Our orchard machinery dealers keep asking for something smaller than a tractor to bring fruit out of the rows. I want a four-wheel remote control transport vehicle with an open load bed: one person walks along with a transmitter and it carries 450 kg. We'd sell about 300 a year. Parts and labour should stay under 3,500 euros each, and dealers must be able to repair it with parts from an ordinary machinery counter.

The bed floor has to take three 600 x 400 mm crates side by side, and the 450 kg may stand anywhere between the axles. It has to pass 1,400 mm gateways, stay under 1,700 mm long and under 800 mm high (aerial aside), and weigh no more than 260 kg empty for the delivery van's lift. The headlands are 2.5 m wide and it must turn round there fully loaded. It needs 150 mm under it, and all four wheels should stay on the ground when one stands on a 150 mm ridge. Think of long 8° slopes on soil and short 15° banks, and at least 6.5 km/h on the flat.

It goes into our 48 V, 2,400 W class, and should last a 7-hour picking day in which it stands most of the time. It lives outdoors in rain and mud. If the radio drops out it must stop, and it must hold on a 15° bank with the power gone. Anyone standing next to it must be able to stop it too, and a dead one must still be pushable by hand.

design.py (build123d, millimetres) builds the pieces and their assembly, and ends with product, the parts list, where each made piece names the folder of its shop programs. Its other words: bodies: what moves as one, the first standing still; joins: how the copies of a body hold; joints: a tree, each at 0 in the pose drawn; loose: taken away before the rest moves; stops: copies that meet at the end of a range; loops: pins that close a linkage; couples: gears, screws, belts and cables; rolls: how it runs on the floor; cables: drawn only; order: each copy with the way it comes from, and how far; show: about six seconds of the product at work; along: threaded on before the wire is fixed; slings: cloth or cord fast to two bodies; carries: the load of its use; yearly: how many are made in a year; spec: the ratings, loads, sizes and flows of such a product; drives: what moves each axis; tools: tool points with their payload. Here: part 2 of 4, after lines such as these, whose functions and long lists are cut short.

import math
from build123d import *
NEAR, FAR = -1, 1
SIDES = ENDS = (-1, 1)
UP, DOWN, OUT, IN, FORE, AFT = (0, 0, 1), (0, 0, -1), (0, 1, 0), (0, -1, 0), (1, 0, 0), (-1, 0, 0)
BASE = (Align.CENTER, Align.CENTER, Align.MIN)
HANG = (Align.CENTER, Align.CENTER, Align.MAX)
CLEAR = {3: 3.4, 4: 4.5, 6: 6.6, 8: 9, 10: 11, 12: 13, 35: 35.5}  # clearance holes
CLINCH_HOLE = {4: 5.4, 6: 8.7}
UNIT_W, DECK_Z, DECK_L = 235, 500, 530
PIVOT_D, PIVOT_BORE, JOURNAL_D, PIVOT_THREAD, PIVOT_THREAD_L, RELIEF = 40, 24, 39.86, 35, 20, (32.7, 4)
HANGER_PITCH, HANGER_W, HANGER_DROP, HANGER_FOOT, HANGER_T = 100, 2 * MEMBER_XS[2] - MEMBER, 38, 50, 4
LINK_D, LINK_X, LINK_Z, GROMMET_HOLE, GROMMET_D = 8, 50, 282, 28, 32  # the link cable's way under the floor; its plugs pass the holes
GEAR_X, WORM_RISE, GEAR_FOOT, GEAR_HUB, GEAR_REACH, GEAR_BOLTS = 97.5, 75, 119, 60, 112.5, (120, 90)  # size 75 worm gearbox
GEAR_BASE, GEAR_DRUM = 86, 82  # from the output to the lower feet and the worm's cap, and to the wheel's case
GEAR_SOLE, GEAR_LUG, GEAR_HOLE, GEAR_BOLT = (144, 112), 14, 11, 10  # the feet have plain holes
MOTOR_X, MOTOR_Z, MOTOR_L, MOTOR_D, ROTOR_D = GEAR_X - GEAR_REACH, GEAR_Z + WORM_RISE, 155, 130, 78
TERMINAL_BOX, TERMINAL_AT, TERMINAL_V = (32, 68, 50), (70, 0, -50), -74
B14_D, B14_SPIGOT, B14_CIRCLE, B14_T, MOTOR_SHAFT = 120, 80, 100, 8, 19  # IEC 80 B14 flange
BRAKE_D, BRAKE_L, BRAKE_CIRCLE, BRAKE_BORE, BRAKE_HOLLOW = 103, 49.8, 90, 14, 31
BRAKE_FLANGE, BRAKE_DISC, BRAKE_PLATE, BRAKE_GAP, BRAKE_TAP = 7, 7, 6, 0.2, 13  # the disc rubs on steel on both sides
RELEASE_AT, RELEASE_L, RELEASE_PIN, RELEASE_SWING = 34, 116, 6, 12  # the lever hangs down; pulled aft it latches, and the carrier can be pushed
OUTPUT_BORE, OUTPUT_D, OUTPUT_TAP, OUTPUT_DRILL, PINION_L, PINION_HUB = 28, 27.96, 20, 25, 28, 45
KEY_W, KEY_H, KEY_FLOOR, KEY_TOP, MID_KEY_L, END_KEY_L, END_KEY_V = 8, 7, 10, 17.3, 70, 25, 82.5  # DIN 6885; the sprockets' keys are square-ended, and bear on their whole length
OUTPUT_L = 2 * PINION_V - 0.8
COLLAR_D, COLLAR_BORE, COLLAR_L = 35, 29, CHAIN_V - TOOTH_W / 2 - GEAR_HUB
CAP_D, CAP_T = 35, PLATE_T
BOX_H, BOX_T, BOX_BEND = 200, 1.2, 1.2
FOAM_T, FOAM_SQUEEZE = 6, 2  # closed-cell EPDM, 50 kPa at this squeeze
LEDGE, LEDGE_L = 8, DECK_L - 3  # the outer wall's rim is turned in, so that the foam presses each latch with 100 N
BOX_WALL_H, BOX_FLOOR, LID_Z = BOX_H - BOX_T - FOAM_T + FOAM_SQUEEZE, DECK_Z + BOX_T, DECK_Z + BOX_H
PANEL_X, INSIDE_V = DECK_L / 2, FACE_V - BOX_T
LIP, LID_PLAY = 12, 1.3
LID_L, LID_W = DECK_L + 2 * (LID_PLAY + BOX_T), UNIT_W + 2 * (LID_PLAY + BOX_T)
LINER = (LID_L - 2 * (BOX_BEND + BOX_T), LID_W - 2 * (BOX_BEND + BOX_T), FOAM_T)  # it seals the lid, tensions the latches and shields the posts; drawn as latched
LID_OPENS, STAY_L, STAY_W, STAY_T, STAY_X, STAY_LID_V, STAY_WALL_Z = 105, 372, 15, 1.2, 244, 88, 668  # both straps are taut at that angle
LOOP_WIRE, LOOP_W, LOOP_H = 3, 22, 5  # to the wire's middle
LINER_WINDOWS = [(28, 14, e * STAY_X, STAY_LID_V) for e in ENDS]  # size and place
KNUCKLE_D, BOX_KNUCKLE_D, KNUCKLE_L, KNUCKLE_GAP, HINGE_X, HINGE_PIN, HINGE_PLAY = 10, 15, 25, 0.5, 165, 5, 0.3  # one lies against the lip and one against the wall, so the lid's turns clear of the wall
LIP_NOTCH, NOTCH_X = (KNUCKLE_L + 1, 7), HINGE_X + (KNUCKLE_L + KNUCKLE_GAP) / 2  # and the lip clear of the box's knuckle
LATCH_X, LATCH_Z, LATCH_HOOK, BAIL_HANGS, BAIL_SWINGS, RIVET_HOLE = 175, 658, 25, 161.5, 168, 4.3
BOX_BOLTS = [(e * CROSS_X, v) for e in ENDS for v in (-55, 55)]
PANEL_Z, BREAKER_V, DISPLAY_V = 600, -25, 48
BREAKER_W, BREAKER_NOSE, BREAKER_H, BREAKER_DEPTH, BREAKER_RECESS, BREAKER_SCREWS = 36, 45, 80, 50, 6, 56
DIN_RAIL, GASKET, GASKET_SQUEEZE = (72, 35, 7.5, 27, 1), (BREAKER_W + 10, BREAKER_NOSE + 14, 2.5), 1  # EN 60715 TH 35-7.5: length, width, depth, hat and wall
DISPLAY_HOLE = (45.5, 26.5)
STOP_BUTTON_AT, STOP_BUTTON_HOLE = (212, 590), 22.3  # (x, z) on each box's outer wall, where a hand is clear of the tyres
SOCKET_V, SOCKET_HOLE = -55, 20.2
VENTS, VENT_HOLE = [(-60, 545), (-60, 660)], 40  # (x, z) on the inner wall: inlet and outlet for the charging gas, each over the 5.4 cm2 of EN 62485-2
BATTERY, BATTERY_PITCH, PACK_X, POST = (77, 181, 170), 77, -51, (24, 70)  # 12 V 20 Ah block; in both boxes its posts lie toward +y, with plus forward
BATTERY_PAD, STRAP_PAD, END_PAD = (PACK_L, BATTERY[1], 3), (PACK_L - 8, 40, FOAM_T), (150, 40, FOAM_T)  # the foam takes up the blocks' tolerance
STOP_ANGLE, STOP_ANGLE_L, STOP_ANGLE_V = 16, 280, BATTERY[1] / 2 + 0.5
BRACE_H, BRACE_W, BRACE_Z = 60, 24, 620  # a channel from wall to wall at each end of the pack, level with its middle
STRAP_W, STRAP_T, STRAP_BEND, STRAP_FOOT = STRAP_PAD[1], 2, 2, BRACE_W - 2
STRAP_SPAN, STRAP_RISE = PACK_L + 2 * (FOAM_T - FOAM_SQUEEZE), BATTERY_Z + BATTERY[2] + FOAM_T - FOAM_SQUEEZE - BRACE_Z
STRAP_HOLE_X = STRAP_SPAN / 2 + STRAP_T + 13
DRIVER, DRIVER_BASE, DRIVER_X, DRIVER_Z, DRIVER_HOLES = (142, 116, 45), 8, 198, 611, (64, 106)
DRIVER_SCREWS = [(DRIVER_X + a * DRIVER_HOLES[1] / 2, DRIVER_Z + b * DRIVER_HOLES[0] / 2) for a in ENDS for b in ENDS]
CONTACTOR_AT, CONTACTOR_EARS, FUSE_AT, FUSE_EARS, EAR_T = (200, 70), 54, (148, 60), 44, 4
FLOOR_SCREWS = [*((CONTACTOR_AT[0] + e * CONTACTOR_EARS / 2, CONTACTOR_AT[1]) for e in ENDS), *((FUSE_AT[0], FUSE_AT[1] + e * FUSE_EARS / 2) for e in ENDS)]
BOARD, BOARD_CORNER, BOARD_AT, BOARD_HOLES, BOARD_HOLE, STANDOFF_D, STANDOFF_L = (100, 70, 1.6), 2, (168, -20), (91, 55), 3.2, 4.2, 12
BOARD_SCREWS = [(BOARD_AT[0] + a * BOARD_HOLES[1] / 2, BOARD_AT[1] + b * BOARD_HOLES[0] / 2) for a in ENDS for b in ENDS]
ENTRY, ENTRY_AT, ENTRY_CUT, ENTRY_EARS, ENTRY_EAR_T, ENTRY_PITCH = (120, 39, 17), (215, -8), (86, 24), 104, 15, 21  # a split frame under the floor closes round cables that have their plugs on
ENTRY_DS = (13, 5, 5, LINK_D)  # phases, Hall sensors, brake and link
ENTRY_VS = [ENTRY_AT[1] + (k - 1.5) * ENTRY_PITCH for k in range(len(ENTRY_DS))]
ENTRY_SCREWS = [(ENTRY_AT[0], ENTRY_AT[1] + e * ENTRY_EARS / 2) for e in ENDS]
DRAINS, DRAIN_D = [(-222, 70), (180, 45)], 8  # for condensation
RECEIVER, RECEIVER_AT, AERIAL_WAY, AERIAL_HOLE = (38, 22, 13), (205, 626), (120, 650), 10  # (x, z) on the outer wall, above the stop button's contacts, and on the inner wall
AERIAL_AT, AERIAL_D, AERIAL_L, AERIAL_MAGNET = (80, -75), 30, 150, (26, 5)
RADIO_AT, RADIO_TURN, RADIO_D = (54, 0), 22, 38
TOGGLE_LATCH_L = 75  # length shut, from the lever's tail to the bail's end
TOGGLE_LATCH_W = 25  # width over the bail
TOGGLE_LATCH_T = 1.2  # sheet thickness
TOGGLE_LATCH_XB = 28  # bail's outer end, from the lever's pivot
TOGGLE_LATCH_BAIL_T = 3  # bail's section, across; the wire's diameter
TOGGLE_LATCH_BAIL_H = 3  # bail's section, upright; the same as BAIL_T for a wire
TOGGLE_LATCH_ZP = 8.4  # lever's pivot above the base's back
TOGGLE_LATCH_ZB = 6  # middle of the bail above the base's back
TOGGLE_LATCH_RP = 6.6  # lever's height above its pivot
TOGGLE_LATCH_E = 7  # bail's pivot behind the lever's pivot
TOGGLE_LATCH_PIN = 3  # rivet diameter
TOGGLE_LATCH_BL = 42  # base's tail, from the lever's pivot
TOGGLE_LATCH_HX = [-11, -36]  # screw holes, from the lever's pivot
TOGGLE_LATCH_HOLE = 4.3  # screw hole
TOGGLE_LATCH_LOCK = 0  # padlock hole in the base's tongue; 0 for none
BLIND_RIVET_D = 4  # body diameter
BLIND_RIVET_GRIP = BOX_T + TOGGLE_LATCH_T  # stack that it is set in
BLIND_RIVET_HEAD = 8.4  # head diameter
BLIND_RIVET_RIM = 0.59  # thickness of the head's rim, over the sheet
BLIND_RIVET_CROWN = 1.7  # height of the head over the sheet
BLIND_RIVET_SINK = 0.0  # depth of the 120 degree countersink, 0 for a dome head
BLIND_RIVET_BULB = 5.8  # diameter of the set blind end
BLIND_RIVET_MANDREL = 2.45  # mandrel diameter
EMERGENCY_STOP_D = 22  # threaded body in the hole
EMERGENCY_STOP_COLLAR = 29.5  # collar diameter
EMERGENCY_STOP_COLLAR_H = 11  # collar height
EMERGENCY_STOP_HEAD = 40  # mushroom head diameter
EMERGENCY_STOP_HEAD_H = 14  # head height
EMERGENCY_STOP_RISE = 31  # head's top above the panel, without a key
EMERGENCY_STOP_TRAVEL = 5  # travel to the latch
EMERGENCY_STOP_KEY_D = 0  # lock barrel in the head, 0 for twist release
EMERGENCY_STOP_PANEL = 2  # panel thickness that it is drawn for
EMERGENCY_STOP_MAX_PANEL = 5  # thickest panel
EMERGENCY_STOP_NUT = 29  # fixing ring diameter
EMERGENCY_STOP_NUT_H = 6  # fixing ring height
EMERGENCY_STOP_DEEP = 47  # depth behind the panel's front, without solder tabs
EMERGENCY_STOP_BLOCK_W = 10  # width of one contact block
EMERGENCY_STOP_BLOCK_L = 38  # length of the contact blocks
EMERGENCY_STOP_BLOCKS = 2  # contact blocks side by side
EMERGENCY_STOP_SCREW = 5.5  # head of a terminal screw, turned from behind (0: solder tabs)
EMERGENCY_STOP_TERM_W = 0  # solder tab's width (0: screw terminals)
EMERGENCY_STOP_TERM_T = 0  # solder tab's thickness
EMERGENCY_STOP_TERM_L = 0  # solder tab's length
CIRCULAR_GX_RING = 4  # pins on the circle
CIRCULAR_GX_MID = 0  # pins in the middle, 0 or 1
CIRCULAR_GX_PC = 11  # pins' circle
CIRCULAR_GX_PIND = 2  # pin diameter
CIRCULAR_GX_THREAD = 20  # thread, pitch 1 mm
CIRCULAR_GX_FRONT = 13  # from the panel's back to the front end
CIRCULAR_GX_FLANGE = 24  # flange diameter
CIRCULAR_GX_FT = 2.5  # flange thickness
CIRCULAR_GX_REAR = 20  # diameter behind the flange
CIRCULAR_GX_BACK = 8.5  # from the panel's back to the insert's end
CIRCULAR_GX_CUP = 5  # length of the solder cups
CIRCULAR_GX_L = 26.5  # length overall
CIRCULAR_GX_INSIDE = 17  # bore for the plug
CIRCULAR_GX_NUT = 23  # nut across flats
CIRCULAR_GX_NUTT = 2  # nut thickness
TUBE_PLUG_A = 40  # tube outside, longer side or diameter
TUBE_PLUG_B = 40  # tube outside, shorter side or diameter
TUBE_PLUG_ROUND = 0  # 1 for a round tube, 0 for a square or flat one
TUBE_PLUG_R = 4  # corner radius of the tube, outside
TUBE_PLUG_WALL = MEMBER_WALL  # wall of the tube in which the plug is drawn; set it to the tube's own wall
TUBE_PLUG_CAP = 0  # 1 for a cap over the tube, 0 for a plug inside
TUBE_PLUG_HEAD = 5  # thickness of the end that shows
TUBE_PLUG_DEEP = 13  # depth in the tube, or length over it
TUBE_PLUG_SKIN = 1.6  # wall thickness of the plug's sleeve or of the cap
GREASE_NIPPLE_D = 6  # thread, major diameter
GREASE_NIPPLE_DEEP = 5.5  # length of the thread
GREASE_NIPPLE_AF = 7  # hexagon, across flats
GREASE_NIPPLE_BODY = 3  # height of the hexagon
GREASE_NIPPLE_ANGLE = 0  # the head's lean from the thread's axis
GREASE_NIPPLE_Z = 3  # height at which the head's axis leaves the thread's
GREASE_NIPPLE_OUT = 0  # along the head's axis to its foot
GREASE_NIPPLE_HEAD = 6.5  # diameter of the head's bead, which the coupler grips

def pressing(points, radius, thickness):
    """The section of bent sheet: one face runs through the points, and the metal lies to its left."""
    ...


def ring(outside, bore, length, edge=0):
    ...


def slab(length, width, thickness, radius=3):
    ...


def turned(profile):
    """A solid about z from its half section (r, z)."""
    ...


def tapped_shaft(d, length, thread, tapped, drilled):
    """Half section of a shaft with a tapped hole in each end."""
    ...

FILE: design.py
def make_output_shaft():
    with BuildPart() as shaft:
        add(turned(tapped_shaft(OUTPUT_D, OUTPUT_L, 8, OUTPUT_TAP, OUTPUT_DRILL)))
        with BuildSketch(Plane((KEY_FLOOR, 0, 0), x_dir=UP, z_dir=FORE)):
            SlotOverall(MID_KEY_L, KEY_W)
            with GridLocations(2 * END_KEY_V + END_KEY_L, 0, 2, 1):  # these run out at the ends
                SlotCenterToCenter(2 * END_KEY_L, KEY_W)
        extrude(amount=KEY_H, mode=Mode.SUBTRACT)
    return shaft.part


def make_sprocket_collar():
    return ring(COLLAR_D, COLLAR_BORE, COLLAR_L, 0.3)


def make_shaft_cap():
    return ring(CAP_D, CLEAR[8], CAP_T)


def key(width, height, length):
    with BuildPart() as part:
        with BuildSketch():
            SlotOverall(length, width)
        extrude(amount=height)
    return part.part


def make_sprocket_key():
    with BuildPart() as part:
        Box(END_KEY_L, KEY_W, KEY_H, align=BASE)
    return part.part


WORM_PLANE = Plane((0, 0, WORM_RISE), x_dir=UP, z_dir=FORE)


def make_gearbox_case():
    """The output runs along y through the origin; the motor's flange looks toward -x and the feet up."""
    across = (90, 0, 0)
    with BuildPart() as case:
        Cylinder(GEAR_DRUM, 60, rotation=across)
        Cylinder(70, 109, rotation=across)
        Cylinder(47.5, 115, rotation=across)
        with Locations((0, 0, GEAR_FOOT)):
            Box(GEAR_SOLE[0], 56, GEAR_FOOT + GEAR_BASE, align=HANG)
            Box(*GEAR_SOLE, GEAR_LUG, align=HANG)
        with Locations((0, 0, -GEAR_BASE)):
            Box(*GEAR_SOLE, GEAR_LUG, align=BASE)
        with Locations(*[(x, 0, 80) for x in (-33, -11, 11, 33)]):  # cooling ribs
            Box(4, 104, 60)
        with Locations(WORM_PLANE.offset(-GEAR_REACH)):
            Cylinder(B14_D / 2, B14_T, align=BASE)
            Cylinder(36, GEAR_REACH + GEAR_DRUM, align=BASE)
            Cylinder(30, GEAR_REACH + GEAR_BASE, align=BASE)
            Cylinder(B14_SPIGOT / 2 + 0.02, 3.5, align=BASE, mode=Mode.SUBTRACT)
            Cylinder(15.05, GEAR_REACH + 70.1, align=BASE, mode=Mode.SUBTRACT)
            with PolarLocations(B14_CIRCLE / 2, 4, 45):
                Cylinder(CLEAR[6] / 2, B14_T, align=BASE, mode=Mode.SUBTRACT)
        with Locations(WORM_PLANE):
            Cylinder(24, 80.2, mode=Mode.SUBTRACT)
        Cylinder(62, 40.2, rotation=across, mode=Mode.SUBTRACT)
        Cylinder(PINION_HUB / 2 + 0.05, 2 * GEAR_HUB, rotation=across, mode=Mode.SUBTRACT)
        with Locations((0, 0, GEAR_FOOT)):
            with GridLocations(*GEAR_BOLTS, 2, 2):
                Cylinder(GEAR_HOLE / 2, GEAR_LUG, align=HANG, mode=Mode.SUBTRACT)
        with Locations((0, 0, -GEAR_BASE)):
            with GridLocations(*GEAR_BOLTS, 2, 2):
                Cylinder(GEAR_HOLE / 2, GEAR_LUG, align=BASE, mode=Mode.SUBTRACT)
    return case.part


def make_worm():
    mouth = 5 - GEAR_REACH
    with BuildPart() as worm:
        add(turned([(0, mouth + 40), (MOTOR_SHAFT / 2, mouth + 40), (MOTOR_SHAFT / 2, mouth), (15, mouth), (15, -40), (20, -40), (20, 40), (15, 40), (15, 70), (0, 70)]))
        with Locations((6.15, 0, mouth)):
            Box(12.3, 6, 38, align=BASE, mode=Mode.SUBTRACT)
    return worm.part


def make_worm_wheel():
    with BuildPart() as wheel:
        Cylinder(WORM_RISE - 20.5, 40)
        Cylinder(PINION_HUB / 2, 2 * GEAR_HUB)
        Cylinder(OUTPUT_BORE / 2, 2 * GEAR_HUB, mode=Mode.SUBTRACT)
        with Locations((KEY_TOP / 2, 0, 0)):
            Box(KEY_TOP, KEY_W, 2 * GEAR_HUB, mode=Mode.SUBTRACT)
    return wheel.part


def make_motor_stator():
    """Case, windings, Hall sensors and thermistor; the flange lies on z = 0, the terminal box toward +x."""
    gap, rear = ROTOR_D / 2 + 0.5, 19.9 - MOTOR_L
    with BuildPart() as case:
        with BuildSketch(Plane.XY.offset(-MOTOR_L)):
            Circle(MOTOR_D / 2 - 5)
            with PolarLocations(MOTOR_D / 2 - 3.5, 24, 7.5):
                Rectangle(7, 3)
        extrude(amount=MOTOR_L)
        Cylinder(B14_D / 2, 14, align=HANG)
        Cylinder(B14_SPIGOT / 2, 3, align=BASE)
        with Locations((0, 0, -MOTOR_L)):
            Cylinder(MOTOR_D / 2 + 1, 14, align=BASE)
        with Locations(TERMINAL_AT):
            Box(*TERMINAL_BOX)
        add(turned([(0, 4), (10.05, 4), (10.05, -19.9), (50, -19.9), (50, -40), (gap, -40), (gap, 40 - MOTOR_L), (50, 40 - MOTOR_L), (50, rear), (7.55, rear), (7.55, -MOTOR_L), (0, -MOTOR_L)]), mode=Mode.SUBTRACT)
        with PolarLocations(B14_CIRCLE / 2, 4, 45):
            Cylinder(3, 12, align=HANG, mode=Mode.SUBTRACT)
        with Locations((0, 0, -MOTOR_L)):
            with PolarLocations(BRAKE_CIRCLE / 2, 3):
                Cylinder(2.5, BRAKE_TAP, align=BASE, mode=Mode.SUBTRACT)
    return case.part


MOTOR_KEY, BRAKE_KEY = (6, 6, 28), (5, 5, 16)
MOTOR_KEY_AT, BRAKE_KEY_AT = (6, 23), (4, -MOTOR_L - BRAKE_FLANGE - 11)  # keyway's floor from the axis, and its middle along the shaft


def make_motor_rotor():
    r, core, tail = MOTOR_SHAFT / 2, ROTOR_D / 2, -MOTOR_L - BRAKE_FLANGE - 22
    with BuildPart() as rotor:
        add(turned([(0, 40), (r - 0.5, 40), (r, 39.5), (r, 3), (10, 3), (10, -20), (14, -20), (14, -40), (core, -40), (core, 40 - MOTOR_L), (14, 40 - MOTOR_L), (14, 20 - MOTOR_L), (7.5, 20 - MOTOR_L),
                    (7.5, -MOTOR_L), (BRAKE_BORE / 2, -MOTOR_L), (BRAKE_BORE / 2, tail), (0, tail)]))
        for size, (floor, z) in ((MOTOR_KEY, MOTOR_KEY_AT), (BRAKE_KEY, BRAKE_KEY_AT)):
            with Locations(Plane((floor, 0, z), x_dir=UP, z_dir=FORE)):
                add(key(*size), mode=Mode.SUBTRACT)
    return rotor.part


def make_brake_flange():
    """The steel counter face, between the disc and the motor."""
    with BuildPart() as flange:
        add(ring(BRAKE_D, BRAKE_HOLLOW, BRAKE_FLANGE))
        with PolarLocations(BRAKE_CIRCLE / 2, 3):
            Hole(2.65)
    return flange.part


def make_brake_body():
    low = BRAKE_FLANGE + BRAKE_DISC + BRAKE_PLATE + BRAKE_GAP
    with BuildPart() as body:
        with Locations((0, 0, low)):
            add(ring(BRAKE_D, BRAKE_HOLLOW, BRAKE_L - low, 1))
        with Locations((0, 0, BRAKE_FLANGE)):
            with PolarLocations(BRAKE_CIRCLE / 2, 3):
                Cylinder(4.5, low + 1 - BRAKE_FLANGE, align=BASE)
                Cylinder(2.65, BRAKE_L, align=BASE, mode=Mode.SUBTRACT)
        with Locations(*[Location((e * BRAKE_D / 2, 0, RELEASE_AT), (0, 90, 0)) for e in ENDS]):
            Cylinder(RELEASE_PIN / 2 + 0.05, 6.2, mode=Mode.SUBTRACT)
    return body.part


def make_brake_seal():
    """A rubber band round the flange and the body; it shuts in the disc and the air gap."""
    r = BRAKE_D / 2
    return turned([(r, 2), (r + 2, 2), (r + 2, 25), (r, 25)])


def make_brake_cap():
    r = BRAKE_HOLLOW / 2
    return turned([(0, 0), (r - 1.5, 0), (r - 1.5, -7), (r, -7), (r, 0), (r + 3, 0), (r + 2, 2), (0, 2)])


def make_brake_lever():
    """It turns about y; the yoke and its handle lie toward +x."""
    r = BRAKE_D / 2 + 3.5
    with BuildPart() as lever:
        with BuildSketch():
            Circle(r + 3)
            Circle(r, mode=Mode.SUBTRACT)
            with Locations((-7, 0)):
                Rectangle(2 * r, 3 * r, align=(Align.MAX, Align.CENTER), mode=Mode.SUBTRACT)
        extrude(amount=7, both=True)
        with Locations(*[Location((0, e * (r - 2.5), 0), (90, 0, 0)) for e in ENDS]):
            Cylinder(RELEASE_PIN / 2, 8)
        with Locations(Plane.YZ.offset(RELEASE_L)):
            Cylinder(4, RELEASE_L - r - 1, align=HANG)
            Cylinder(7, 30, align=HANG)
    return lever.part


def make_brake_plate():
    with BuildPart() as plate:
        add(ring(BRAKE_D - 1, BRAKE_HOLLOW, BRAKE_PLATE))
        with PolarLocations(BRAKE_CIRCLE / 2, 3):
            Hole(4.7)
    return plate.part


def make_brake_rotor():
    with BuildPart() as rotor:
        Cylinder(BRAKE_CIRCLE / 2 - 5.5, BRAKE_DISC, align=BASE)
        Cylinder(15, 20, align=BASE)
        Hole(BRAKE_BORE / 2)
        Box(BRAKE_BORE / 2 + 2.3, BRAKE_KEY[0], 20, align=(Align.MIN, Align.CENTER, Align.MIN), mode=Mode.SUBTRACT)
    return rotor.part


# ---------------------------------------------------------------- box

def floor_cuts(s):
    holes = ((BOX_BOLTS, CLINCH_HOLE[6]), (FLOOR_SCREWS + ENTRY_SCREWS, CLINCH_HOLE[4]), (BOARD_SCREWS, STANDOFF_D), (DRAINS, DRAIN_D))
    with BuildSketch(mode=Mode.PRIVATE) as cuts:
        for places, d in holes:
            with Locations(*[(x, s * v) for x, v in places]):
                Circle(d / 2)
        with Locations((ENTRY_AT[0], s * ENTRY_AT[1])):
            RectangleRounded(ENTRY_CUT[1], ENTRY_CUT[0], 3)
    return cuts.sketch


def end_cuts(s):
    """The row of cut-outs in each end that has one, along y."""
    with BuildSketch(mode=Mode.PRIVATE) as front:
        with Locations((0, s * BREAKER_V)):
            Rectangle(BREAKER_NOSE + 0.5, BREAKER_W + 0.5)
            with GridLocations(0, BREAKER_SCREWS, 1, 2):
                Circle(CLEAR[4] / 2)
        with Locations((0, s * DISPLAY_V)):
            Rectangle(DISPLAY_HOLE[1], DISPLAY_HOLE[0])
    with BuildSketch(mode=Mode.PRIVATE) as rear:
        with Locations((0, s * SOCKET_V)):
            Circle(SOCKET_HOLE / 2)
    return {1: front.sketch, -1: rear.sketch} if s == FAR else {1: front.sketch}


def box_shell(s):
    """The floor and both ends."""
    with BuildPart() as box:
        with BuildSketch(Plane.XZ):
            add(pressing([(-PANEL_X, BOX_WALL_H), (-PANEL_X, 0), (PANEL_X, 0), (PANEL_X, BOX_WALL_H)], BOX_BEND + BOX_T, BOX_T))
        extrude(amount=INSIDE_V, both=True)
        extrude(floor_cuts(s), amount=2 * BOX_T, both=True, mode=Mode.SUBTRACT)
        for e, cuts in end_cuts(s).items():
            with BuildSketch(Plane((e * PANEL_X, 0, PANEL_Z - DECK_Z), x_dir=UP, z_dir=AFT)):
                add(cuts)
            extrude(amount=2 * BOX_T, both=True, mode=Mode.SUBTRACT)
    return box.part


def make_near_box():
    return box_shell(NEAR)


def make_far_box():
    return box_shell(FAR)


def wall_outline(high, holes):
    """y is the height above the box's underside; holes are (x, z, diameter)."""
    with BuildSketch(mode=Mode.PRIVATE) as outline:
        Rectangle(DECK_L, high, align=(Align.CENTER, Align.MIN))
        fillet(outline.vertices().group_by(Axis.Y)[0], BOX_BEND + BOX_T)
        for x, z, d in holes:
            with Locations((x, z - DECK_Z)):
                Circle(d / 2, mode=Mode.SUBTRACT)
    return outline.sketch


def outer_outline(s):
    """The outer wall up to where its rim begins to bend."""
    rivets = [(e * LATCH_X, LATCH_Z + h, RIVET_HOLE) for e in ENDS for h in TOGGLE_LATCH_HX]
    return wall_outline(BOX_WALL_H - BOX_BEND - BOX_T, rivets + [(s * STOP_BUTTON_AT[0], STOP_BUTTON_AT[1], STOP_BUTTON_HOLE)])  # the near wall's x runs aft


def outer_wall(s):
    with BuildPart() as wall:
        extrude(outer_outline(s), amount=BOX_T)
        with BuildSketch(Plane.YZ):
            add(pressing([(BOX_WALL_H - LEDGE, 0), (BOX_WALL_H, 0), (BOX_WALL_H, LEDGE)], BOX_BEND + BOX_T, BOX_T))
        extrude(amount=LEDGE_L / 2, both=True)
    return wall.part


def make_outer_wall():
    return outer_wall(NEAR)


def make_far_outer_wall():
    return outer_wall(FAR)


def make_inner_wall():
    holes = [*((*p, CLINCH_HOLE[4]) for p in DRIVER_SCREWS), *((*p, VENT_HOLE) for p in VENTS), (*AERIAL_WAY, AERIAL_HOLE)]
    with BuildPart() as wall:
        extrude(wall_outline(BOX_WALL_H, holes), amount=BOX_T)
    return wall.part


def make_lid():
    """Its top lies on z = 0; the lips stop where the bends begin, which leaves the corners free."""
    outer = BOX_BEND + BOX_T
    with BuildPart() as lid:
        for plane, span, length in ((Plane.XZ, LID_L, LID_W), (Plane.YZ, LID_W, LID_L)):
            with BuildSketch(plane):
                add(pressing([(span / 2, -LIP), (span / 2, 0), (-span / 2, 0), (-span / 2, -LIP)], outer, BOX_T))
            extrude(amount=length / 2 - outer, both=True)
        with Locations(*[(e * NOTCH_X, -LID_W / 2, -LIP) for e in ENDS]):
            Box(LIP_NOTCH[0], 3 * BOX_T, LIP_NOTCH[1], align=BASE, mode=Mode.SUBTRACT)
    return lid.part


def make_box_knuckle():
    return ring(BOX_KNUCKLE_D, HINGE_PIN, KNUCKLE_L, 0.3)


def make_lid_knuckle():
    return ring(KNUCKLE_D, HINGE_PIN + HINGE_PLAY, KNUCKLE_L, 0.3)


def make_hinge_pin():
    with BuildPart() as pin:
        Cylinder(HINGE_PIN / 2, 2 * KNUCKLE_L, align=BASE)
        chamfer(pin.edges().filter_by(GeomType.CIRCLE), 0.4)
    return pin.part


def make_battery_strap():
    leg, foot, top = STRAP_SPAN / 2, STRAP_SPAN / 2 + STRAP_T + STRAP_FOOT, STRAP_RISE
    with BuildPart() as strap:
        with BuildSketch(Plane.XZ) as section:
            Polygon((-foot, 0), (-leg, 0), (-leg, top), (leg, top), (leg, 0), (foot, 0), (foot, STRAP_T), (leg + STRAP_T, STRAP_T),
                    (leg + STRAP_T, top + STRAP_T), (-leg - STRAP_T, top + STRAP_T), (-leg - STRAP_T, STRAP_T), (-foot, STRAP_T), align=None)
            for radius, corners in ((STRAP_BEND, ((leg, top), (leg + STRAP_T, STRAP_T))), (STRAP_BEND + STRAP_T, ((leg, 0), (leg + STRAP_T, top + STRAP_T)))):
                fillet([p for p in section.vertices() if any(math.dist((abs(p.X), p.Y), c) < 0.01 for c in corners)], radius)
        extrude(amount=STRAP_W / 2, both=True)
        with GridLocations(2 * STRAP_HOLE_X, 0, 2, 1):
            Cylinder(CLEAR[6] / 2, STRAP_T, align=BASE, mode=Mode.SUBTRACT)
    return strap.part


def make_battery_stop():
    with BuildPart() as stop:
        with BuildSketch(Plane.XZ):
            add(pressing([(0, STOP_ANGLE), (0, 0), (STOP_ANGLE, 0)], BOX_BEND + BOX_T, BOX_T))
        extrude(amount=STOP_ANGLE_L / 2, both=True)
    return stop.part


def make_battery_brace():
    """Its back lies on z = 0, and its upper flange toward +y."""
    with BuildPart() as brace:
        with BuildSketch(Plane.YZ):
            add(pressing([(-BRACE_H / 2, BRACE_W), (-BRACE_H / 2, 0), (BRACE_H / 2, 0), (BRACE_H / 2, BRACE_W)], BOX_BEND + BOX_T, BOX_T))
        extrude(amount=INSIDE_V, both=True)
        with Locations(Location((0, BRACE_H / 2, STRAP_HOLE_X - STRAP_SPAN / 2), (90, 0, 0))):
            Cylinder(CLINCH_HOLE[6] / 2, 3 * BOX_T, mode=Mode.SUBTRACT)
    return brace.part


def make_battery_pad():
    return slab(*BATTERY_PAD)


def make_strap_pad():
    return slab(*STRAP_PAD)


def make_end_pad():
    return slab(*END_PAD)


def make_lid_liner():
    with BuildPart() as liner:
        add(slab(*LINER))
        for length, width, x, v in LINER_WINDOWS:
            with Locations((x, v)):
                add(slab(length, width, FOAM_T), mode=Mode.SUBTRACT)
    return liner.part


def make_breaker_gasket():
    """It hugs the breaker's nose, so that no water runs down to the terminals."""
    with BuildPart() as gasket:
        add(slab(*GASKET))
        add(slab(BREAKER_W, BREAKER_NOSE, GASKET[2], 1), mode=Mode.SUBTRACT)
    return gasket.part


def make_control_board():
    with BuildPart() as board:
        with BuildSketch():
            RectangleRounded(BOARD[0], BOARD[1], BOARD_CORNER)
            with GridLocations(*BOARD_HOLES, 2, 2):
                Circle(BOARD_HOLE / 2, mode=Mode.SUBTRACT)
        extrude(amount=BOARD[2])
    return board.part

# ---------------------------------------------------------------- bought fittings and electrics

def make_toggle_latch_base():
    lever = TOGGLE_LATCH_W - 2 * max(TOGGLE_LATCH_BAIL_T, TOGGLE_LATCH_BAIL_H / 1.4) - 2  # width over the lever
    wide = lever - 2 * TOGGLE_LATCH_T - 0.3
    ear = TOGGLE_LATCH_RP - TOGGLE_LATCH_T - 0.3
    with BuildPart() as base:
        with Locations(((ear - TOGGLE_LATCH_BL) / 2, 0, TOGGLE_LATCH_T / 2)):
            Box(TOGGLE_LATCH_BL + ear, wide, TOGGLE_LATCH_T)
        fillet(base.edges().filter_by(Axis.Z).group_by(Axis.X)[0], wide / 3)
        with BuildSketch(Plane.XZ):  # two ears, bent up, carry the pivot
            with Locations((0, TOGGLE_LATCH_ZP)):
                Circle(ear)
            with Locations((0, TOGGLE_LATCH_ZP / 2)):
                Rectangle(2 * ear, TOGGLE_LATCH_ZP)
        extrude(amount=wide / 2, both=True)
        with Locations((0, 0, TOGGLE_LATCH_T + 50)):
            Box(3 * ear, wide - 2 * TOGGLE_LATCH_T, 100, mode=Mode.SUBTRACT)
        with Locations(*[(x, 0, TOGGLE_LATCH_T) for x in TOGGLE_LATCH_HX]):
            Hole(TOGGLE_LATCH_HOLE / 2)
        with Locations(Location((0, 0, TOGGLE_LATCH_ZP), (90, 0, 0))):
            Cylinder(TOGGLE_LATCH_PIN / 2, lever + 1.4)  # the rivet
        for side in (-1, 1):
            with Locations(Location((0, side * (lever / 2 + 0.4), TOGGLE_LATCH_ZP), (90, 0, 0))):
                Cylinder(TOGGLE_LATCH_PIN * 0.8, 0.6)
        if TOGGLE_LATCH_LOCK:  # the tongue stands through the lever
            with BuildSketch(Plane.XZ):
                with Locations((sum(TOGGLE_LATCH_HX) / 2, TOGGLE_LATCH_ZP + TOGGLE_LATCH_RP + TOGGLE_LATCH_LOCK / 2 + 1)):
                    Circle(TOGGLE_LATCH_LOCK / 2 + 2)
                with Locations((sum(TOGGLE_LATCH_HX) / 2, (TOGGLE_LATCH_ZP + TOGGLE_LATCH_RP + TOGGLE_LATCH_LOCK / 2 + 1) / 2)):
                    Rectangle(TOGGLE_LATCH_LOCK + 4, TOGGLE_LATCH_ZP + TOGGLE_LATCH_RP + TOGGLE_LATCH_LOCK / 2 + 1)
                with Locations((sum(TOGGLE_LATCH_HX) / 2, TOGGLE_LATCH_ZP + TOGGLE_LATCH_RP + TOGGLE_LATCH_LOCK / 2 + 1)):
                    Circle(TOGGLE_LATCH_LOCK / 2, mode=Mode.SUBTRACT)
            extrude(amount=TOGGLE_LATCH_T / 2, both=True)
    return base.part


def make_toggle_latch_lever():
    wire = max(TOGGLE_LATCH_BAIL_T, TOGGLE_LATCH_BAIL_H / 1.4)
    wide = TOGGLE_LATCH_W - 2 * wire - 2
    top = TOGGLE_LATCH_ZP + TOGGLE_LATCH_RP
    tail = TOGGLE_LATCH_XB - TOGGLE_LATCH_L
    with BuildPart() as lever:
        with BuildSketch(Plane.XZ):  # the flanges, deep at the pivots
            with Locations((0, TOGGLE_LATCH_ZP)):
                Circle(TOGGLE_LATCH_RP)
            with Locations((-TOGGLE_LATCH_E, TOGGLE_LATCH_ZB)):
                Circle(wire / 2 + TOGGLE_LATCH_T)
            with Locations((0.72 * tail, top - TOGGLE_LATCH_T)):
                Circle(TOGGLE_LATCH_T)
            make_hull()
        extrude(amount=wide / 2, both=True)
        with Locations((tail / 2, 0, top - TOGGLE_LATCH_T - 50)):
            Box(4 * TOGGLE_LATCH_L, wide - 2 * TOGGLE_LATCH_T, 100, mode=Mode.SUBTRACT)
        with Locations((50, 0, top)):
            Box(100, wide - 2 * TOGGLE_LATCH_T, 4 * TOGGLE_LATCH_T, mode=Mode.SUBTRACT)
        with BuildSketch(Plane.XZ):  # the finger tab, bent up a little
            Polygon((0.7 * tail, top - TOGGLE_LATCH_T), (0.85 * tail, top - TOGGLE_LATCH_T), (tail, top + TOGGLE_LATCH_T), (tail, top + 2 * TOGGLE_LATCH_T), (0.85 * tail, top), (0.7 * tail, top), align=None)
        extrude(amount=wide / 2, both=True)
        fillet(lever.edges().filter_by(Axis.Z).group_by(Axis.X)[0], wide / 7)
        with Locations(Location((0, 0, TOGGLE_LATCH_ZP), (90, 0, 0))):
            Cylinder(TOGGLE_LATCH_PIN / 2 + 0.05, 2 * wide, mode=Mode.SUBTRACT)
        with Locations(Location((-TOGGLE_LATCH_E, 0, TOGGLE_LATCH_ZB), (90, 0, 0))):
            Cylinder(wire / 2 + 0.05, 2 * wide, mode=Mode.SUBTRACT)
        if TOGGLE_LATCH_LOCK:  # slot for the padlock's tongue
            near = sum(TOGGLE_LATCH_HX) / 2 + TOGGLE_LATCH_LOCK / 2 + 3.5
            far = -math.hypot(sum(TOGGLE_LATCH_HX) / 2, TOGGLE_LATCH_RP + TOGGLE_LATCH_LOCK / 2 + 1) - TOGGLE_LATCH_LOCK / 2 - 2.5
            with Locations(((near + far) / 2, 0, top)):
                Box(near - far, TOGGLE_LATCH_T + 1, 4 * TOGGLE_LATCH_T, mode=Mode.SUBTRACT)
    return lever.part


def make_toggle_latch_bail():
    wire = max(TOGGLE_LATCH_BAIL_T, TOGGLE_LATCH_BAIL_H / 1.4)
    y = (TOGGLE_LATCH_W - TOGGLE_LATCH_BAIL_T) / 2
    back = -TOGGLE_LATCH_E - wire / 2
    with BuildPart() as bail:
        with BuildLine():
            path = FilletPolyline((back, -y, TOGGLE_LATCH_ZB), (TOGGLE_LATCH_XB - TOGGLE_LATCH_BAIL_T / 2, -y, TOGGLE_LATCH_ZB), (TOGGLE_LATCH_XB - TOGGLE_LATCH_BAIL_T / 2, y, TOGGLE_LATCH_ZB), (back, y, TOGGLE_LATCH_ZB), radius=1.3 * wire)
        with BuildSketch(Plane((back, -y, TOGGLE_LATCH_ZB), x_dir=(0, 1, 0), z_dir=(1, 0, 0))):
            if TOGGLE_LATCH_BAIL_T == TOGGLE_LATCH_BAIL_H:
                Circle(TOGGLE_LATCH_BAIL_T / 2)
            else:
                Rectangle(TOGGLE_LATCH_BAIL_T, TOGGLE_LATCH_BAIL_H)
        sweep(path=path)
        for side in (-1, 1):  # the ends turn in, through the lever's flanges
            with Locations(Location((-TOGGLE_LATCH_E, side * (TOGGLE_LATCH_W / 2 - wire - 1 - TOGGLE_LATCH_T + y) / 2, TOGGLE_LATCH_ZB), (90, 0, 0))):
                Cylinder(wire / 2, y - (TOGGLE_LATCH_W / 2 - wire - 1 - TOGGLE_LATCH_T))
    return bail.part


def make_blind_rivet_body():
    bore, back = BLIND_RIVET_MANDREL / 2, -BLIND_RIVET_GRIP
    with BuildPart() as body:
        with BuildSketch(Plane.XZ):
            with BuildLine():
                Polyline((BLIND_RIVET_HEAD / 2, BLIND_RIVET_RIM), (BLIND_RIVET_HEAD / 2, 0), (BLIND_RIVET_D / 2, -BLIND_RIVET_SINK), (BLIND_RIVET_D / 2, back))
                Spline((BLIND_RIVET_D / 2, back), (BLIND_RIVET_BULB / 2, back - 0.4 * BLIND_RIVET_D), (0.54 * BLIND_RIVET_D, back - BLIND_RIVET_D), tangents=((1, 0), (-0.2, -1)))  # swollen by the mandrel
                Polyline((0.54 * BLIND_RIVET_D, back - BLIND_RIVET_D), (bore, back - BLIND_RIVET_D), (bore, BLIND_RIVET_CROWN))
                ThreePointArc((bore, BLIND_RIVET_CROWN), (0.32 * BLIND_RIVET_HEAD, BLIND_RIVET_RIM + 0.72 * (BLIND_RIVET_CROWN - BLIND_RIVET_RIM)), (BLIND_RIVET_HEAD / 2, BLIND_RIVET_RIM))
            make_face()
        revolve(axis=Axis.Z)
    return body.part


def make_blind_rivet_mandrel():
    top, tail = 0.3 * BLIND_RIVET_CROWN, -BLIND_RIVET_GRIP - BLIND_RIVET_D
    with BuildPart() as mandrel:
        with Locations((0, 0, (top + tail) / 2)):
            Cylinder(BLIND_RIVET_MANDREL / 2, top - tail)  # broken off inside the head
        with Locations((0, 0, tail - 0.2 * BLIND_RIVET_D)):
            Cylinder(0.46 * BLIND_RIVET_D, 0.4 * BLIND_RIVET_D)
        fillet(mandrel.edges().group_by(Axis.Z)[0], 0.25 * BLIND_RIVET_D)
    return mandrel.part


def make_cable_entry():
    """The frame's two halves and its four slit rubber inserts, as closed."""
    with BuildPart() as entry:
        add(slab(*ENTRY, 6))
        with Locations((0, 0, ENTRY[2])):
            for k, d in enumerate(ENTRY_DS):
                with Locations((ENTRY_VS[k] - ENTRY_AT[1], 0)):
                    Box(ENTRY_PITCH - 2, ENTRY_PITCH - 2, 2, mode=Mode.SUBTRACT)
                    Hole(d / 2)
            with GridLocations(ENTRY_EARS, 0, 2, 1):
                CounterBoreHole(CLEAR[4] / 2, 4.5, ENTRY[2] - ENTRY_EAR_T)
    return entry.part


def make_vent():
    """Its flange bears on the panel at z = 0; y is up, and the slats fall outward."""
    r = VENT_HOLE / 2
    with BuildPart() as vent:
        with BuildSketch(Plane.YZ):
            with Locations(*[(7 * k, -1.5) for k in range(-2, 3)]):
                Rectangle(1, 8.5, rotation=45)
        extrude(amount=r, both=True)
        Cylinder(r - 1, 20, mode=Mode.INTERSECT)
        add(turned([(r - 1.2, 2), (r + 2, 2), (r + 3, 0), (r - 0.1, 0), (r - 0.1, -8), (r - 1.2, -8)]))
        with BuildSketch(Plane.XZ):  # two barbs
            Polygon((r - 1, -BOX_T), (r - 1, -8), (r - 0.3, -8), (r + 0.4, -BOX_T), align=None)
            mirror(about=Plane.YZ)
        extrude(amount=2, both=True)
    return vent.part


def wall_grommet(bore):
    r = AERIAL_HOLE / 2
    return turned([(bore / 2, 2), (r + 2, 2), (r + 2, 0), (r, 0), (r, -BOX_T), (r + 2, -BOX_T), (r + 2, -BOX_T - 2), (3.5, -BOX_T - 2), (3.5, 1.2), (bore / 2, 1.2)])


def make_aerial_grommet():
    return wall_grommet(3)


def make_blind_grommet():
    return wall_grommet(0)


def make_emergency_stop_body():
    with BuildPart() as body:
        Cylinder(EMERGENCY_STOP_COLLAR / 2, EMERGENCY_STOP_COLLAR_H, align=(Align.CENTER, Align.CENTER, Align.MIN))
        fillet(body.edges().group_by(Axis.Z)[-1], 1.2)
        Cylinder(EMERGENCY_STOP_D / 2, EMERGENCY_STOP_MAX_PANEL + EMERGENCY_STOP_NUT_H + 2, rotation=(180, 0, 0), align=(Align.CENTER, Align.CENTER, Align.MIN))
        with Locations((0, 0, EMERGENCY_STOP_COLLAR_H)):
            Cylinder(0.41 * EMERGENCY_STOP_D + 0.15, 2 * EMERGENCY_STOP_TRAVEL + 2, mode=Mode.SUBTRACT)  # the head's stem slides here
    return body.part


def make_emergency_stop_head():
    with BuildPart() as head:
        with Locations((0, 0, EMERGENCY_STOP_RISE - EMERGENCY_STOP_HEAD_H / 2)):
            Cylinder(EMERGENCY_STOP_HEAD / 2, EMERGENCY_STOP_HEAD_H)
        fillet(head.edges().group_by(Axis.Z)[-1], 0.5 * EMERGENCY_STOP_HEAD_H)
        fillet(head.edges().group_by(Axis.Z)[0], 1.5)
        with Locations((0, 0, EMERGENCY_STOP_COLLAR_H - 0.8)):
            Cylinder(0.41 * EMERGENCY_STOP_D, EMERGENCY_STOP_RISE - EMERGENCY_STOP_COLLAR_H - 2, align=(Align.CENTER, Align.CENTER, Align.MIN))
        if EMERGENCY_STOP_KEY_D:
            with Locations((0, 0, EMERGENCY_STOP_RISE - 1)):
                Cylinder(EMERGENCY_STOP_KEY_D / 2, 5, align=(Align.CENTER, Align.CENTER, Align.MIN))
            with Locations((0, 0, EMERGENCY_STOP_RISE + 4)):
                Box(2, 0.55 * EMERGENCY_STOP_KEY_D, 6, mode=Mode.SUBTRACT)  # keyway
        else:
            with BuildSketch(Plane.XY.offset(EMERGENCY_STOP_RISE)):  # arrows that show the way to turn
                for a in (0, 120, 240):
                    SlotArc(CenterArc((0, 0), 0.19 * EMERGENCY_STOP_HEAD, a, 60), 0.035 * EMERGENCY_STOP_HEAD)
                    with Locations(Location((0.19 * EMERGENCY_STOP_HEAD * math.cos(math.radians(a)), 0.19 * EMERGENCY_STOP_HEAD * math.sin(math.radians(a)), 0), (0, 0, a + 30))):
                        RegularPolygon(0.07 * EMERGENCY_STOP_HEAD, 3)
            extrude(amount=-0.7, mode=Mode.SUBTRACT)
    return head.part


def make_emergency_stop_nut():
    with BuildPart() as nut:
        with Locations((0, 0, -EMERGENCY_STOP_PANEL - EMERGENCY_STOP_NUT_H / 2)):
            Cylinder(EMERGENCY_STOP_NUT / 2, EMERGENCY_STOP_NUT_H)
            with PolarLocations(EMERGENCY_STOP_NUT / 2, 12):
                Cylinder(0.05 * EMERGENCY_STOP_NUT, EMERGENCY_STOP_NUT_H, mode=Mode.SUBTRACT)
            Cylinder(EMERGENCY_STOP_D / 2, EMERGENCY_STOP_NUT_H, mode=Mode.SUBTRACT)
    return nut.part


def make_emergency_stop_contacts():
    top = -EMERGENCY_STOP_MAX_PANEL - EMERGENCY_STOP_NUT_H - 2
    with BuildPart() as contacts:
        with Locations((0, 0, top - 3)):
            Box(EMERGENCY_STOP_COLLAR, EMERGENCY_STOP_COLLAR, 6)  # coupling on the body's end
        fillet(contacts.edges().filter_by(Axis.Z), 2)
        with Locations((0, 0, (top - 6 - EMERGENCY_STOP_DEEP) / 2)):
            with GridLocations(EMERGENCY_STOP_BLOCK_W, 0, EMERGENCY_STOP_BLOCKS, 1):
                Box(EMERGENCY_STOP_BLOCK_W - 0.3, EMERGENCY_STOP_BLOCK_L, EMERGENCY_STOP_DEEP + top - 6)
        if EMERGENCY_STOP_SCREW:
            with GridLocations(EMERGENCY_STOP_BLOCK_W, EMERGENCY_STOP_BLOCK_L, EMERGENCY_STOP_BLOCKS, 2):
                with Locations((0, 0, 8 - EMERGENCY_STOP_DEEP)):
                    Box(4.5, 12, 4.5, mode=Mode.SUBTRACT)  # the wire goes in at the block's end
            with GridLocations(EMERGENCY_STOP_BLOCK_W, EMERGENCY_STOP_BLOCK_L - 10, EMERGENCY_STOP_BLOCKS, 2):
                with Locations((0, 0, -EMERGENCY_STOP_DEEP)):
                    Cylinder(EMERGENCY_STOP_SCREW / 2 + 0.5, 6, mode=Mode.SUBTRACT)
                with Locations((0, 0, 2.2 - EMERGENCY_STOP_DEEP)):
                    Cylinder(EMERGENCY_STOP_SCREW / 2, 2.4)  # terminal screw, sunk
                with Locations((0, 0, 1 - EMERGENCY_STOP_DEEP)):
                    Box(EMERGENCY_STOP_SCREW, 1, 1.6, mode=Mode.SUBTRACT)
        else:
            with Locations((0, 0, -EMERGENCY_STOP_DEEP - EMERGENCY_STOP_TERM_L / 2)):
                with GridLocations(EMERGENCY_STOP_BLOCK_W, EMERGENCY_STOP_BLOCK_L - 1.6 * EMERGENCY_STOP_TERM_W, EMERGENCY_STOP_BLOCKS, 2):
                    Box(EMERGENCY_STOP_TERM_W, EMERGENCY_STOP_TERM_T, EMERGENCY_STOP_TERM_L)
    return contacts.part


def make_circular_gx_shell():
    with BuildPart() as shell:
        with BuildSketch(Plane.XY.offset(-CIRCULAR_GX_BACK)):
            Circle(CIRCULAR_GX_REAR / 2)
        extrude(amount=CIRCULAR_GX_BACK)
        with BuildSketch(Plane.XY.offset(-CIRCULAR_GX_FT)):
            Circle(CIRCULAR_GX_FLANGE / 2)
        extrude(amount=CIRCULAR_GX_FT)
        with BuildSketch():
            Circle(CIRCULAR_GX_THREAD / 2)
        extrude(amount=CIRCULAR_GX_FRONT)
        chamfer(shell.faces().sort_by(Axis.Z)[-1].edges(), 0.4)
        Cylinder(CIRCULAR_GX_INSIDE / 2, 3 * CIRCULAR_GX_L, mode=Mode.SUBTRACT)
        with Locations((0, CIRCULAR_GX_INSIDE / 2, 0)):  # the slot for the plug's key
            Box(2.2, 1.2, CIRCULAR_GX_FRONT + 1, align=(Align.CENTER, Align.CENTER, Align.MIN), mode=Mode.SUBTRACT)
    return shell.part


def make_circular_gx_insert():
    with BuildPart() as insert:
        with Locations((0, 0, -CIRCULAR_GX_BACK)):
            Cylinder(CIRCULAR_GX_INSIDE / 2 - 0.03, CIRCULAR_GX_BACK + 1, align=(Align.CENTER, Align.CENTER, Align.MIN))
        with PolarLocations(CIRCULAR_GX_PC / 2, CIRCULAR_GX_RING, start_angle=90 + 180 / CIRCULAR_GX_RING):
            Cylinder(CIRCULAR_GX_PIND / 2, 3 * CIRCULAR_GX_L, mode=Mode.SUBTRACT)
        if CIRCULAR_GX_MID:
            Cylinder(CIRCULAR_GX_PIND / 2, 3 * CIRCULAR_GX_L, mode=Mode.SUBTRACT)
    return insert.part


def make_circular_gx_pins():
    with BuildPart() as pins:
        with BuildSketch(Plane.XY.offset(-CIRCULAR_GX_BACK - CIRCULAR_GX_CUP)) as ends:
            with PolarLocations(CIRCULAR_GX_PC / 2, CIRCULAR_GX_RING, start_angle=90 + 180 / CIRCULAR_GX_RING):
                Circle(CIRCULAR_GX_PIND / 2)
            if CIRCULAR_GX_MID:
                Circle(CIRCULAR_GX_PIND / 2)
        extrude(amount=CIRCULAR_GX_L - 2)
        chamfer(pins.faces().group_by(Axis.Z)[-1].edges(), 0.2 * CIRCULAR_GX_PIND)
        with BuildSketch(Plane.XY.offset(-CIRCULAR_GX_BACK - CIRCULAR_GX_CUP)):  # hollow ends for the solder
            with PolarLocations(CIRCULAR_GX_PC / 2, CIRCULAR_GX_RING, start_angle=90 + 180 / CIRCULAR_GX_RING):
                Circle(0.32 * CIRCULAR_GX_PIND)
            if CIRCULAR_GX_MID:
                Circle(0.32 * CIRCULAR_GX_PIND)
        extrude(amount=CIRCULAR_GX_CUP - 0.5, mode=Mode.SUBTRACT)
    return pins.part


def make_circular_gx_nut():
    with BuildPart() as nut:
        with BuildSketch(Plane.XY.offset(2)):
            RegularPolygon(CIRCULAR_GX_NUT / 2, 6, major_radius=False)
            Circle(CIRCULAR_GX_THREAD / 2 + 0.04, mode=Mode.SUBTRACT)
        extrude(amount=CIRCULAR_GX_NUTT)
    return nut.part


def make_socket_cap():
    r, deep = CIRCULAR_GX_THREAD / 2, 8
    with BuildPart() as cap:
        add(turned([(r, -deep), (r + 2, -deep), (r + 2, 1.5), (r + 1.5, 2), (0, 2), (0, 0), (r, 0)]))
        with PolarLocations(r + 2.3, 18):  # grip
            Cylinder(0.8, 2 * deep, mode=Mode.SUBTRACT)
    return cap.part


def tube_plug_helper(inset, z, height):
    """A slice of the tube's outline, set in by inset."""
    with BuildPart() as slice:
        with BuildSketch(Plane.XY.offset(z)):
            if TUBE_PLUG_ROUND:
                Circle(TUBE_PLUG_A / 2 - inset)
            else:
                RectangleRounded(TUBE_PLUG_A - 2 * inset, TUBE_PLUG_B - 2 * inset, max(TUBE_PLUG_R - inset, 0.5))
        extrude(amount=height)
    return slice.part


def make_tube_plug_plug():
    with BuildPart() as plug:
        if TUBE_PLUG_CAP:  # a soft sleeve, closed at the end
            add(tube_plug_helper(-TUBE_PLUG_SKIN, -TUBE_PLUG_DEEP, TUBE_PLUG_DEEP + TUBE_PLUG_HEAD))
            fillet(plug.faces().sort_by(Axis.Z)[-1].edges(), TUBE_PLUG_SKIN * 0.8)
            add(tube_plug_helper(0, -TUBE_PLUG_DEEP, TUBE_PLUG_DEEP), mode=Mode.SUBTRACT)
        else:
            add(tube_plug_helper(0, 0, TUBE_PLUG_HEAD))
            fillet(plug.faces().sort_by(Axis.Z)[-1].edges(), TUBE_PLUG_HEAD * 0.4)
            sleeve = TUBE_PLUG_WALL + 1.2  # the ribs fill the room between sleeve and tube
            add(tube_plug_helper(sleeve, -TUBE_PLUG_DEEP, TUBE_PLUG_DEEP))
            for k in range(4):
                add(tube_plug_helper(TUBE_PLUG_WALL, -TUBE_PLUG_DEEP * (k + 1) / 4.6, 0.9))
            add(tube_plug_helper(sleeve + TUBE_PLUG_SKIN, -TUBE_PLUG_DEEP, TUBE_PLUG_DEEP), mode=Mode.SUBTRACT)
    return plug.part


def make_grease_nipple_nipple():
    lean = math.radians(GREASE_NIPPLE_ANGLE)
    along = (math.sin(lean), 0, math.cos(lean))
    with BuildPart() as nipple:
        Cylinder(GREASE_NIPPLE_D / 2, GREASE_NIPPLE_DEEP, align=(Align.CENTER, Align.CENTER, Align.MAX))
        chamfer(nipple.edges().group_by(Axis.Z)[0], 0.6)
        with BuildSketch():
            RegularPolygon(GREASE_NIPPLE_AF / 2, 6, major_radius=False, rotation=30)  # a flat faces +x
        extrude(amount=GREASE_NIPPLE_BODY)
        with BuildSketch(Plane(origin=(0, 0, GREASE_NIPPLE_Z), x_dir=(along[2], 0, -along[0]), z_dir=(0, -1, 0))):  # half the head
            f = GREASE_NIPPLE_OUT
            Polygon((0, 0), (3, 0), (3, f), (2.45, f + 1.4), (2.45, f + 2.8), (GREASE_NIPPLE_HEAD / 2, f + 3.8), (GREASE_NIPPLE_HEAD / 2, f + 4.9), (1.6, f + 7.5), (0, f + 7.5), align=None)
        revolve(axis=Axis((0, 0, GREASE_NIPPLE_Z), along))
        with Locations(Plane(origin=(0, 0, GREASE_NIPPLE_Z), x_dir=(along[2], 0, -along[0]), z_dir=along).offset(GREASE_NIPPLE_OUT + 7.5)):
            Cylinder(1, 1, mode=Mode.SUBTRACT)
            with Locations((0, 0, -0.9)):
                Sphere(0.9)  # the ball that closes it
        with Locations((0, 0, -GREASE_NIPPLE_DEEP)):
            Cylinder(1.25, GREASE_NIPPLE_DEEP + GREASE_NIPPLE_Z, align=(Align.CENTER, Align.CENTER, Align.MIN), mode=Mode.SUBTRACT)
    return nipple.part


def make_grommet():
    bore, waist, flange = LINK_D / 2 + 0.5, GROMMET_HOLE / 2, GROMMET_D / 2
    return turned([(bore, -2), (flange, -2), (flange, 0), (waist, 0), (waist, HANGER_T), (waist + 0.8, HANGER_T), (waist - 0.8, HANGER_T + 3), (bore, HANGER_T + 3)])


def make_cable_tie():
    """It holds the link cable against the pivot shaft."""
    with BuildPart() as tie:
        for band, mode in ((1.3, Mode.ADD), (0, Mode.SUBTRACT)):
            with BuildSketch():
                reach = (PIVOT_D - LINK_D) / (PIVOT_D + LINK_D)
                side, big, small, far = math.sqrt(1 - reach ** 2), PIVOT_D / 2 + band, LINK_D / 2 + band, (PIVOT_D + LINK_D) / 2
                Circle(big)
                Polygon((big * reach, -big * side), (far + small * reach, -small * side), (far + small * reach, small * side), (big * reach, big * side), align=None)
                with Locations((far, 0)):
                    Circle(small)
            extrude(amount=2.4, both=True, mode=mode)
        with Locations((0, PIVOT_D / 2 + 3.2, 0)):
            Box(8, 5.6, 8)
    return tie.part


def make_stay_loop():
    with BuildPart() as loop:
        with BuildLine():
            path = FilletPolyline((-LOOP_W / 2, 0, 1), (-LOOP_W / 2, 0, LOOP_H), (LOOP_W / 2, 0, LOOP_H), (LOOP_W / 2, 0, 1), radius=LOOP_WIRE)
        with BuildSketch(Plane.XY.offset(1)):
            with Locations((-LOOP_W / 2, 0)):
                Circle(LOOP_WIRE / 2)
        sweep(path=path)
        with GridLocations(LOOP_W + 1, 0, 2, 1):  # its ends are flattened for the weld
            Box(5, 6, 1, align=BASE)
    return loop.part


def make_lid_stay():
    """Webbing, hanging slack between its two loops; x is v and y the height."""
    eyes = [(STAY_LID_V, LID_Z - BOX_T - LOOP_H), (INSIDE_V - LOOP_H, STAY_WALL_Z)]
    middle, bight = (eyes[0][0] + eyes[1][0]) / 2, (eyes[1][0] - eyes[0][0]) / 2
    low = (eyes[0][1] + eyes[1][1] + math.pi * bight - STAY_L) / 2
    with BuildPart() as stay:
        with BuildSketch():
            with Locations((middle, low)):
                Circle(bight + STAY_T / 2)
                Circle(bight - STAY_T / 2, mode=Mode.SUBTRACT)
                Rectangle(3 * bight, 2 * bight, align=(Align.CENTER, Align.MIN), mode=Mode.SUBTRACT)
            for v, z in eyes:
                with Locations((v, z)):
                    Rectangle(STAY_T, z - low, align=(Align.CENTER, Align.MAX))
                    Circle(LOOP_WIRE / 2 + STAY_T)
                    Circle(LOOP_WIRE / 2, mode=Mode.SUBTRACT)
        extrude(amount=STAY_W / 2, both=True)
    return stay.part


def make_catch():
    """The bail bears on the hook at x = 0."""
    with BuildPart() as catch:
        with Locations((7.4, 0, 0)):
            Box(14.4, 16, TOGGLE_LATCH_T, align=BASE)
        with BuildSketch(Plane.XZ):
            add(pressing([(3, TOGGLE_LATCH_T), (0, TOGGLE_LATCH_T), (0, 6.5), (2.5, 8.5)], 0.6, TOGGLE_LATCH_T))
        extrude(amount=6.25, both=True)
    return catch.part


def make_battery():
    with BuildPart() as battery:
        with BuildSketch():
            RectangleRounded(BATTERY[0], BATTERY[1], 4)
        extrude(amount=BATTERY[2])
        chamfer(battery.edges().group_by(Axis.Z)[-1], 1.5)
        with Locations(*[(e * POST[0], POST[1], BATTERY[2]) for e in ENDS]):
            Box(14, 14, 8, align=BASE)
    return battery.part


def make_driver():
    """Its base lies on z = 0; the power terminals stand in a row at -x, the Hall and command sockets at +x."""
    long, wide, high = DRIVER
    with BuildPart() as driver:
        Box(long, wide, DRIVER_BASE, align=BASE)
        with BuildSketch(Plane.XZ):
            Polygon((-long / 2, 0), (long / 2, 0), (long / 2, 26), (long / 2 - 16, high), (26 - long / 2, high), (26 - long / 2, 22), (-long / 2, 22), align=None)
        extrude(amount=wide / 2 - 11, both=True)
        with Locations((-3, 0, high)):
            with GridLocations(0, 9, 1, 9):
                Box(70, 5, 14, mode=Mode.SUBTRACT)
        with Locations((45, 0, high)):
            with GridLocations(0, 44, 1, 2):
                Box(10, 24, 12, mode=Mode.SUBTRACT)
        with Locations((12 - long / 2, 0, 22)):
            with GridLocations(0, 17, 1, 5):
                Box(14, 13, 8, align=BASE)
        with GridLocations(*DRIVER_HOLES, 2, 2):
            Cylinder(CLEAR[4] / 2, DRIVER_BASE, align=BASE, mode=Mode.SUBTRACT)
    return driver.part


def make_breaker():
    """Its shoulders bear on the gasket at z = 0; y is up."""
    back, hook = BREAKER_RECESS - BREAKER_DEPTH, DIN_RAIL[1] / 2 + 0.1
    with BuildPart() as breaker:
        Box(BREAKER_W, BREAKER_H, BREAKER_DEPTH, align=HANG)
        Box(BREAKER_W, BREAKER_NOSE, 16, align=BASE)
        with Locations(Location((0, -6, 14), (-25, 0, 0))):
            Box(BREAKER_W - 6, 6, 13, align=BASE)
        with BuildSketch(Plane.YZ):  # the rail's recess, with a hook on each side
            Polygon((0, back), (0, -BREAKER_DEPTH), (hook + 0.5, -BREAKER_DEPTH), (hook - 0.6, back - DIN_RAIL[4]), (hook, back - DIN_RAIL[4]), (hook, back), align=None)
            mirror(about=Plane.YZ)
        extrude(amount=BREAKER_W, both=True, mode=Mode.SUBTRACT)
    return breaker.part


def make_breaker_rail():
    length, wide, deep, hat, wall = DIN_RAIL
    with BuildPart() as rail:
        with BuildSketch(Plane.YZ):
            Polygon((0, 0), (hat / 2, 0), (hat / 2, deep - wall), (wide / 2, deep - wall), (wide / 2, deep), (hat / 2 - wall, deep), (hat / 2 - wall, wall), (0, wall), align=None)
            mirror(about=Plane.YZ)
        extrude(amount=length / 2, both=True)
        with GridLocations(BREAKER_SCREWS, 0, 2, 1):
            Hole(CLEAR[4] / 2)
    return rail.part


def make_display():
    with BuildPart() as display:
        Box(DISPLAY_HOLE[0] + 2.5, DISPLAY_HOLE[1] + 2.5, 2, align=BASE)
        Box(DISPLAY_HOLE[0] - 0.3, DISPLAY_HOLE[1] - 0.3, 19, align=HANG)
        with Locations((0, 0, 2)):
            Box(34, 16, 1, mode=Mode.SUBTRACT)
        edge = DISPLAY_HOLE[0] / 2
        with BuildSketch(Plane.XZ):  # two barbs
            Polygon((edge - 1, -BOX_T), (edge - 1, -8), (edge - 0.2, -8), (edge + 0.5, -BOX_T), align=None)
            mirror(about=Plane.YZ)
        extrude(amount=4, both=True)
    return display.part


def make_contactor():
    with BuildPart() as contactor:
        with BuildSketch():
            SlotCenterToCenter(CONTACTOR_EARS, 14)
            with GridLocations(CONTACTOR_EARS, 0, 2, 1):
                Circle(CLEAR[4] / 2, mode=Mode.SUBTRACT)
        extrude(amount=EAR_T)
        Cylinder(20, 50, align=BASE)
        with GridLocations(20, 0, 2, 1):
            Cylinder(5, 58, align=BASE)
    return contactor.part


def make_fuse():
    with BuildPart() as fuse:
        with BuildSketch():
            RectangleRounded(FUSE_EARS + 10, 20, 3)
            with GridLocations(FUSE_EARS, 0, 2, 1):
                Circle(CLEAR[4] / 2, mode=Mode.SUBTRACT)
        extrude(amount=EAR_T)
        Box(32, 20, 20, align=BASE)
    return fuse.part


def make_receiver():
    with BuildPart() as receiver:
        Box(*RECEIVER, align=BASE)
        fillet(receiver.edges().filter_by(Axis.Z), 2)
    return receiver.part


def make_aerial():
    r, (magnet, high) = AERIAL_D / 2, AERIAL_MAGNET
    return turned([(0, high), (magnet / 2, high), (magnet / 2, 0), (r, 0), (r, 7), (6, 14), (4, 30), (1.5, 34), (1.5, 70), (3, 73), (3, 92), (1.5, 95),
                   (1.5, AERIAL_L - 8), (2.2, AERIAL_L - 7), (2.2, AERIAL_L), (0, AERIAL_L)])


def make_aerial_magnet():
    with BuildPart() as magnet:
        Cylinder(AERIAL_MAGNET[0] / 2, AERIAL_MAGNET[1], align=BASE)
    return magnet.part


RADIO_FACE = Plane.XZ.offset(RADIO_D / 2)


def radio_windows():
    with BuildSketch(mode=Mode.PRIVATE) as windows:
        with Locations((-41, 78), (41, 78)):
            Circle(21.5)
        with Locations((0, 24)):
            RectangleRounded(80, 33, 6)
        with Locations((0, 94)):
            RectangleRounded(26, 34, 7)
    return windows.sketch


RADIO_KNOBS = [(-7, 118), (7, 118), (-36, 113), (36, 113), (-51, 108), (51, 108)]
RADIO_TOGGLES = [(e * x, z) for e in ENDS for x, z in ((44, 120), (57, 116))]  # on its shoulders; one is the stop switch
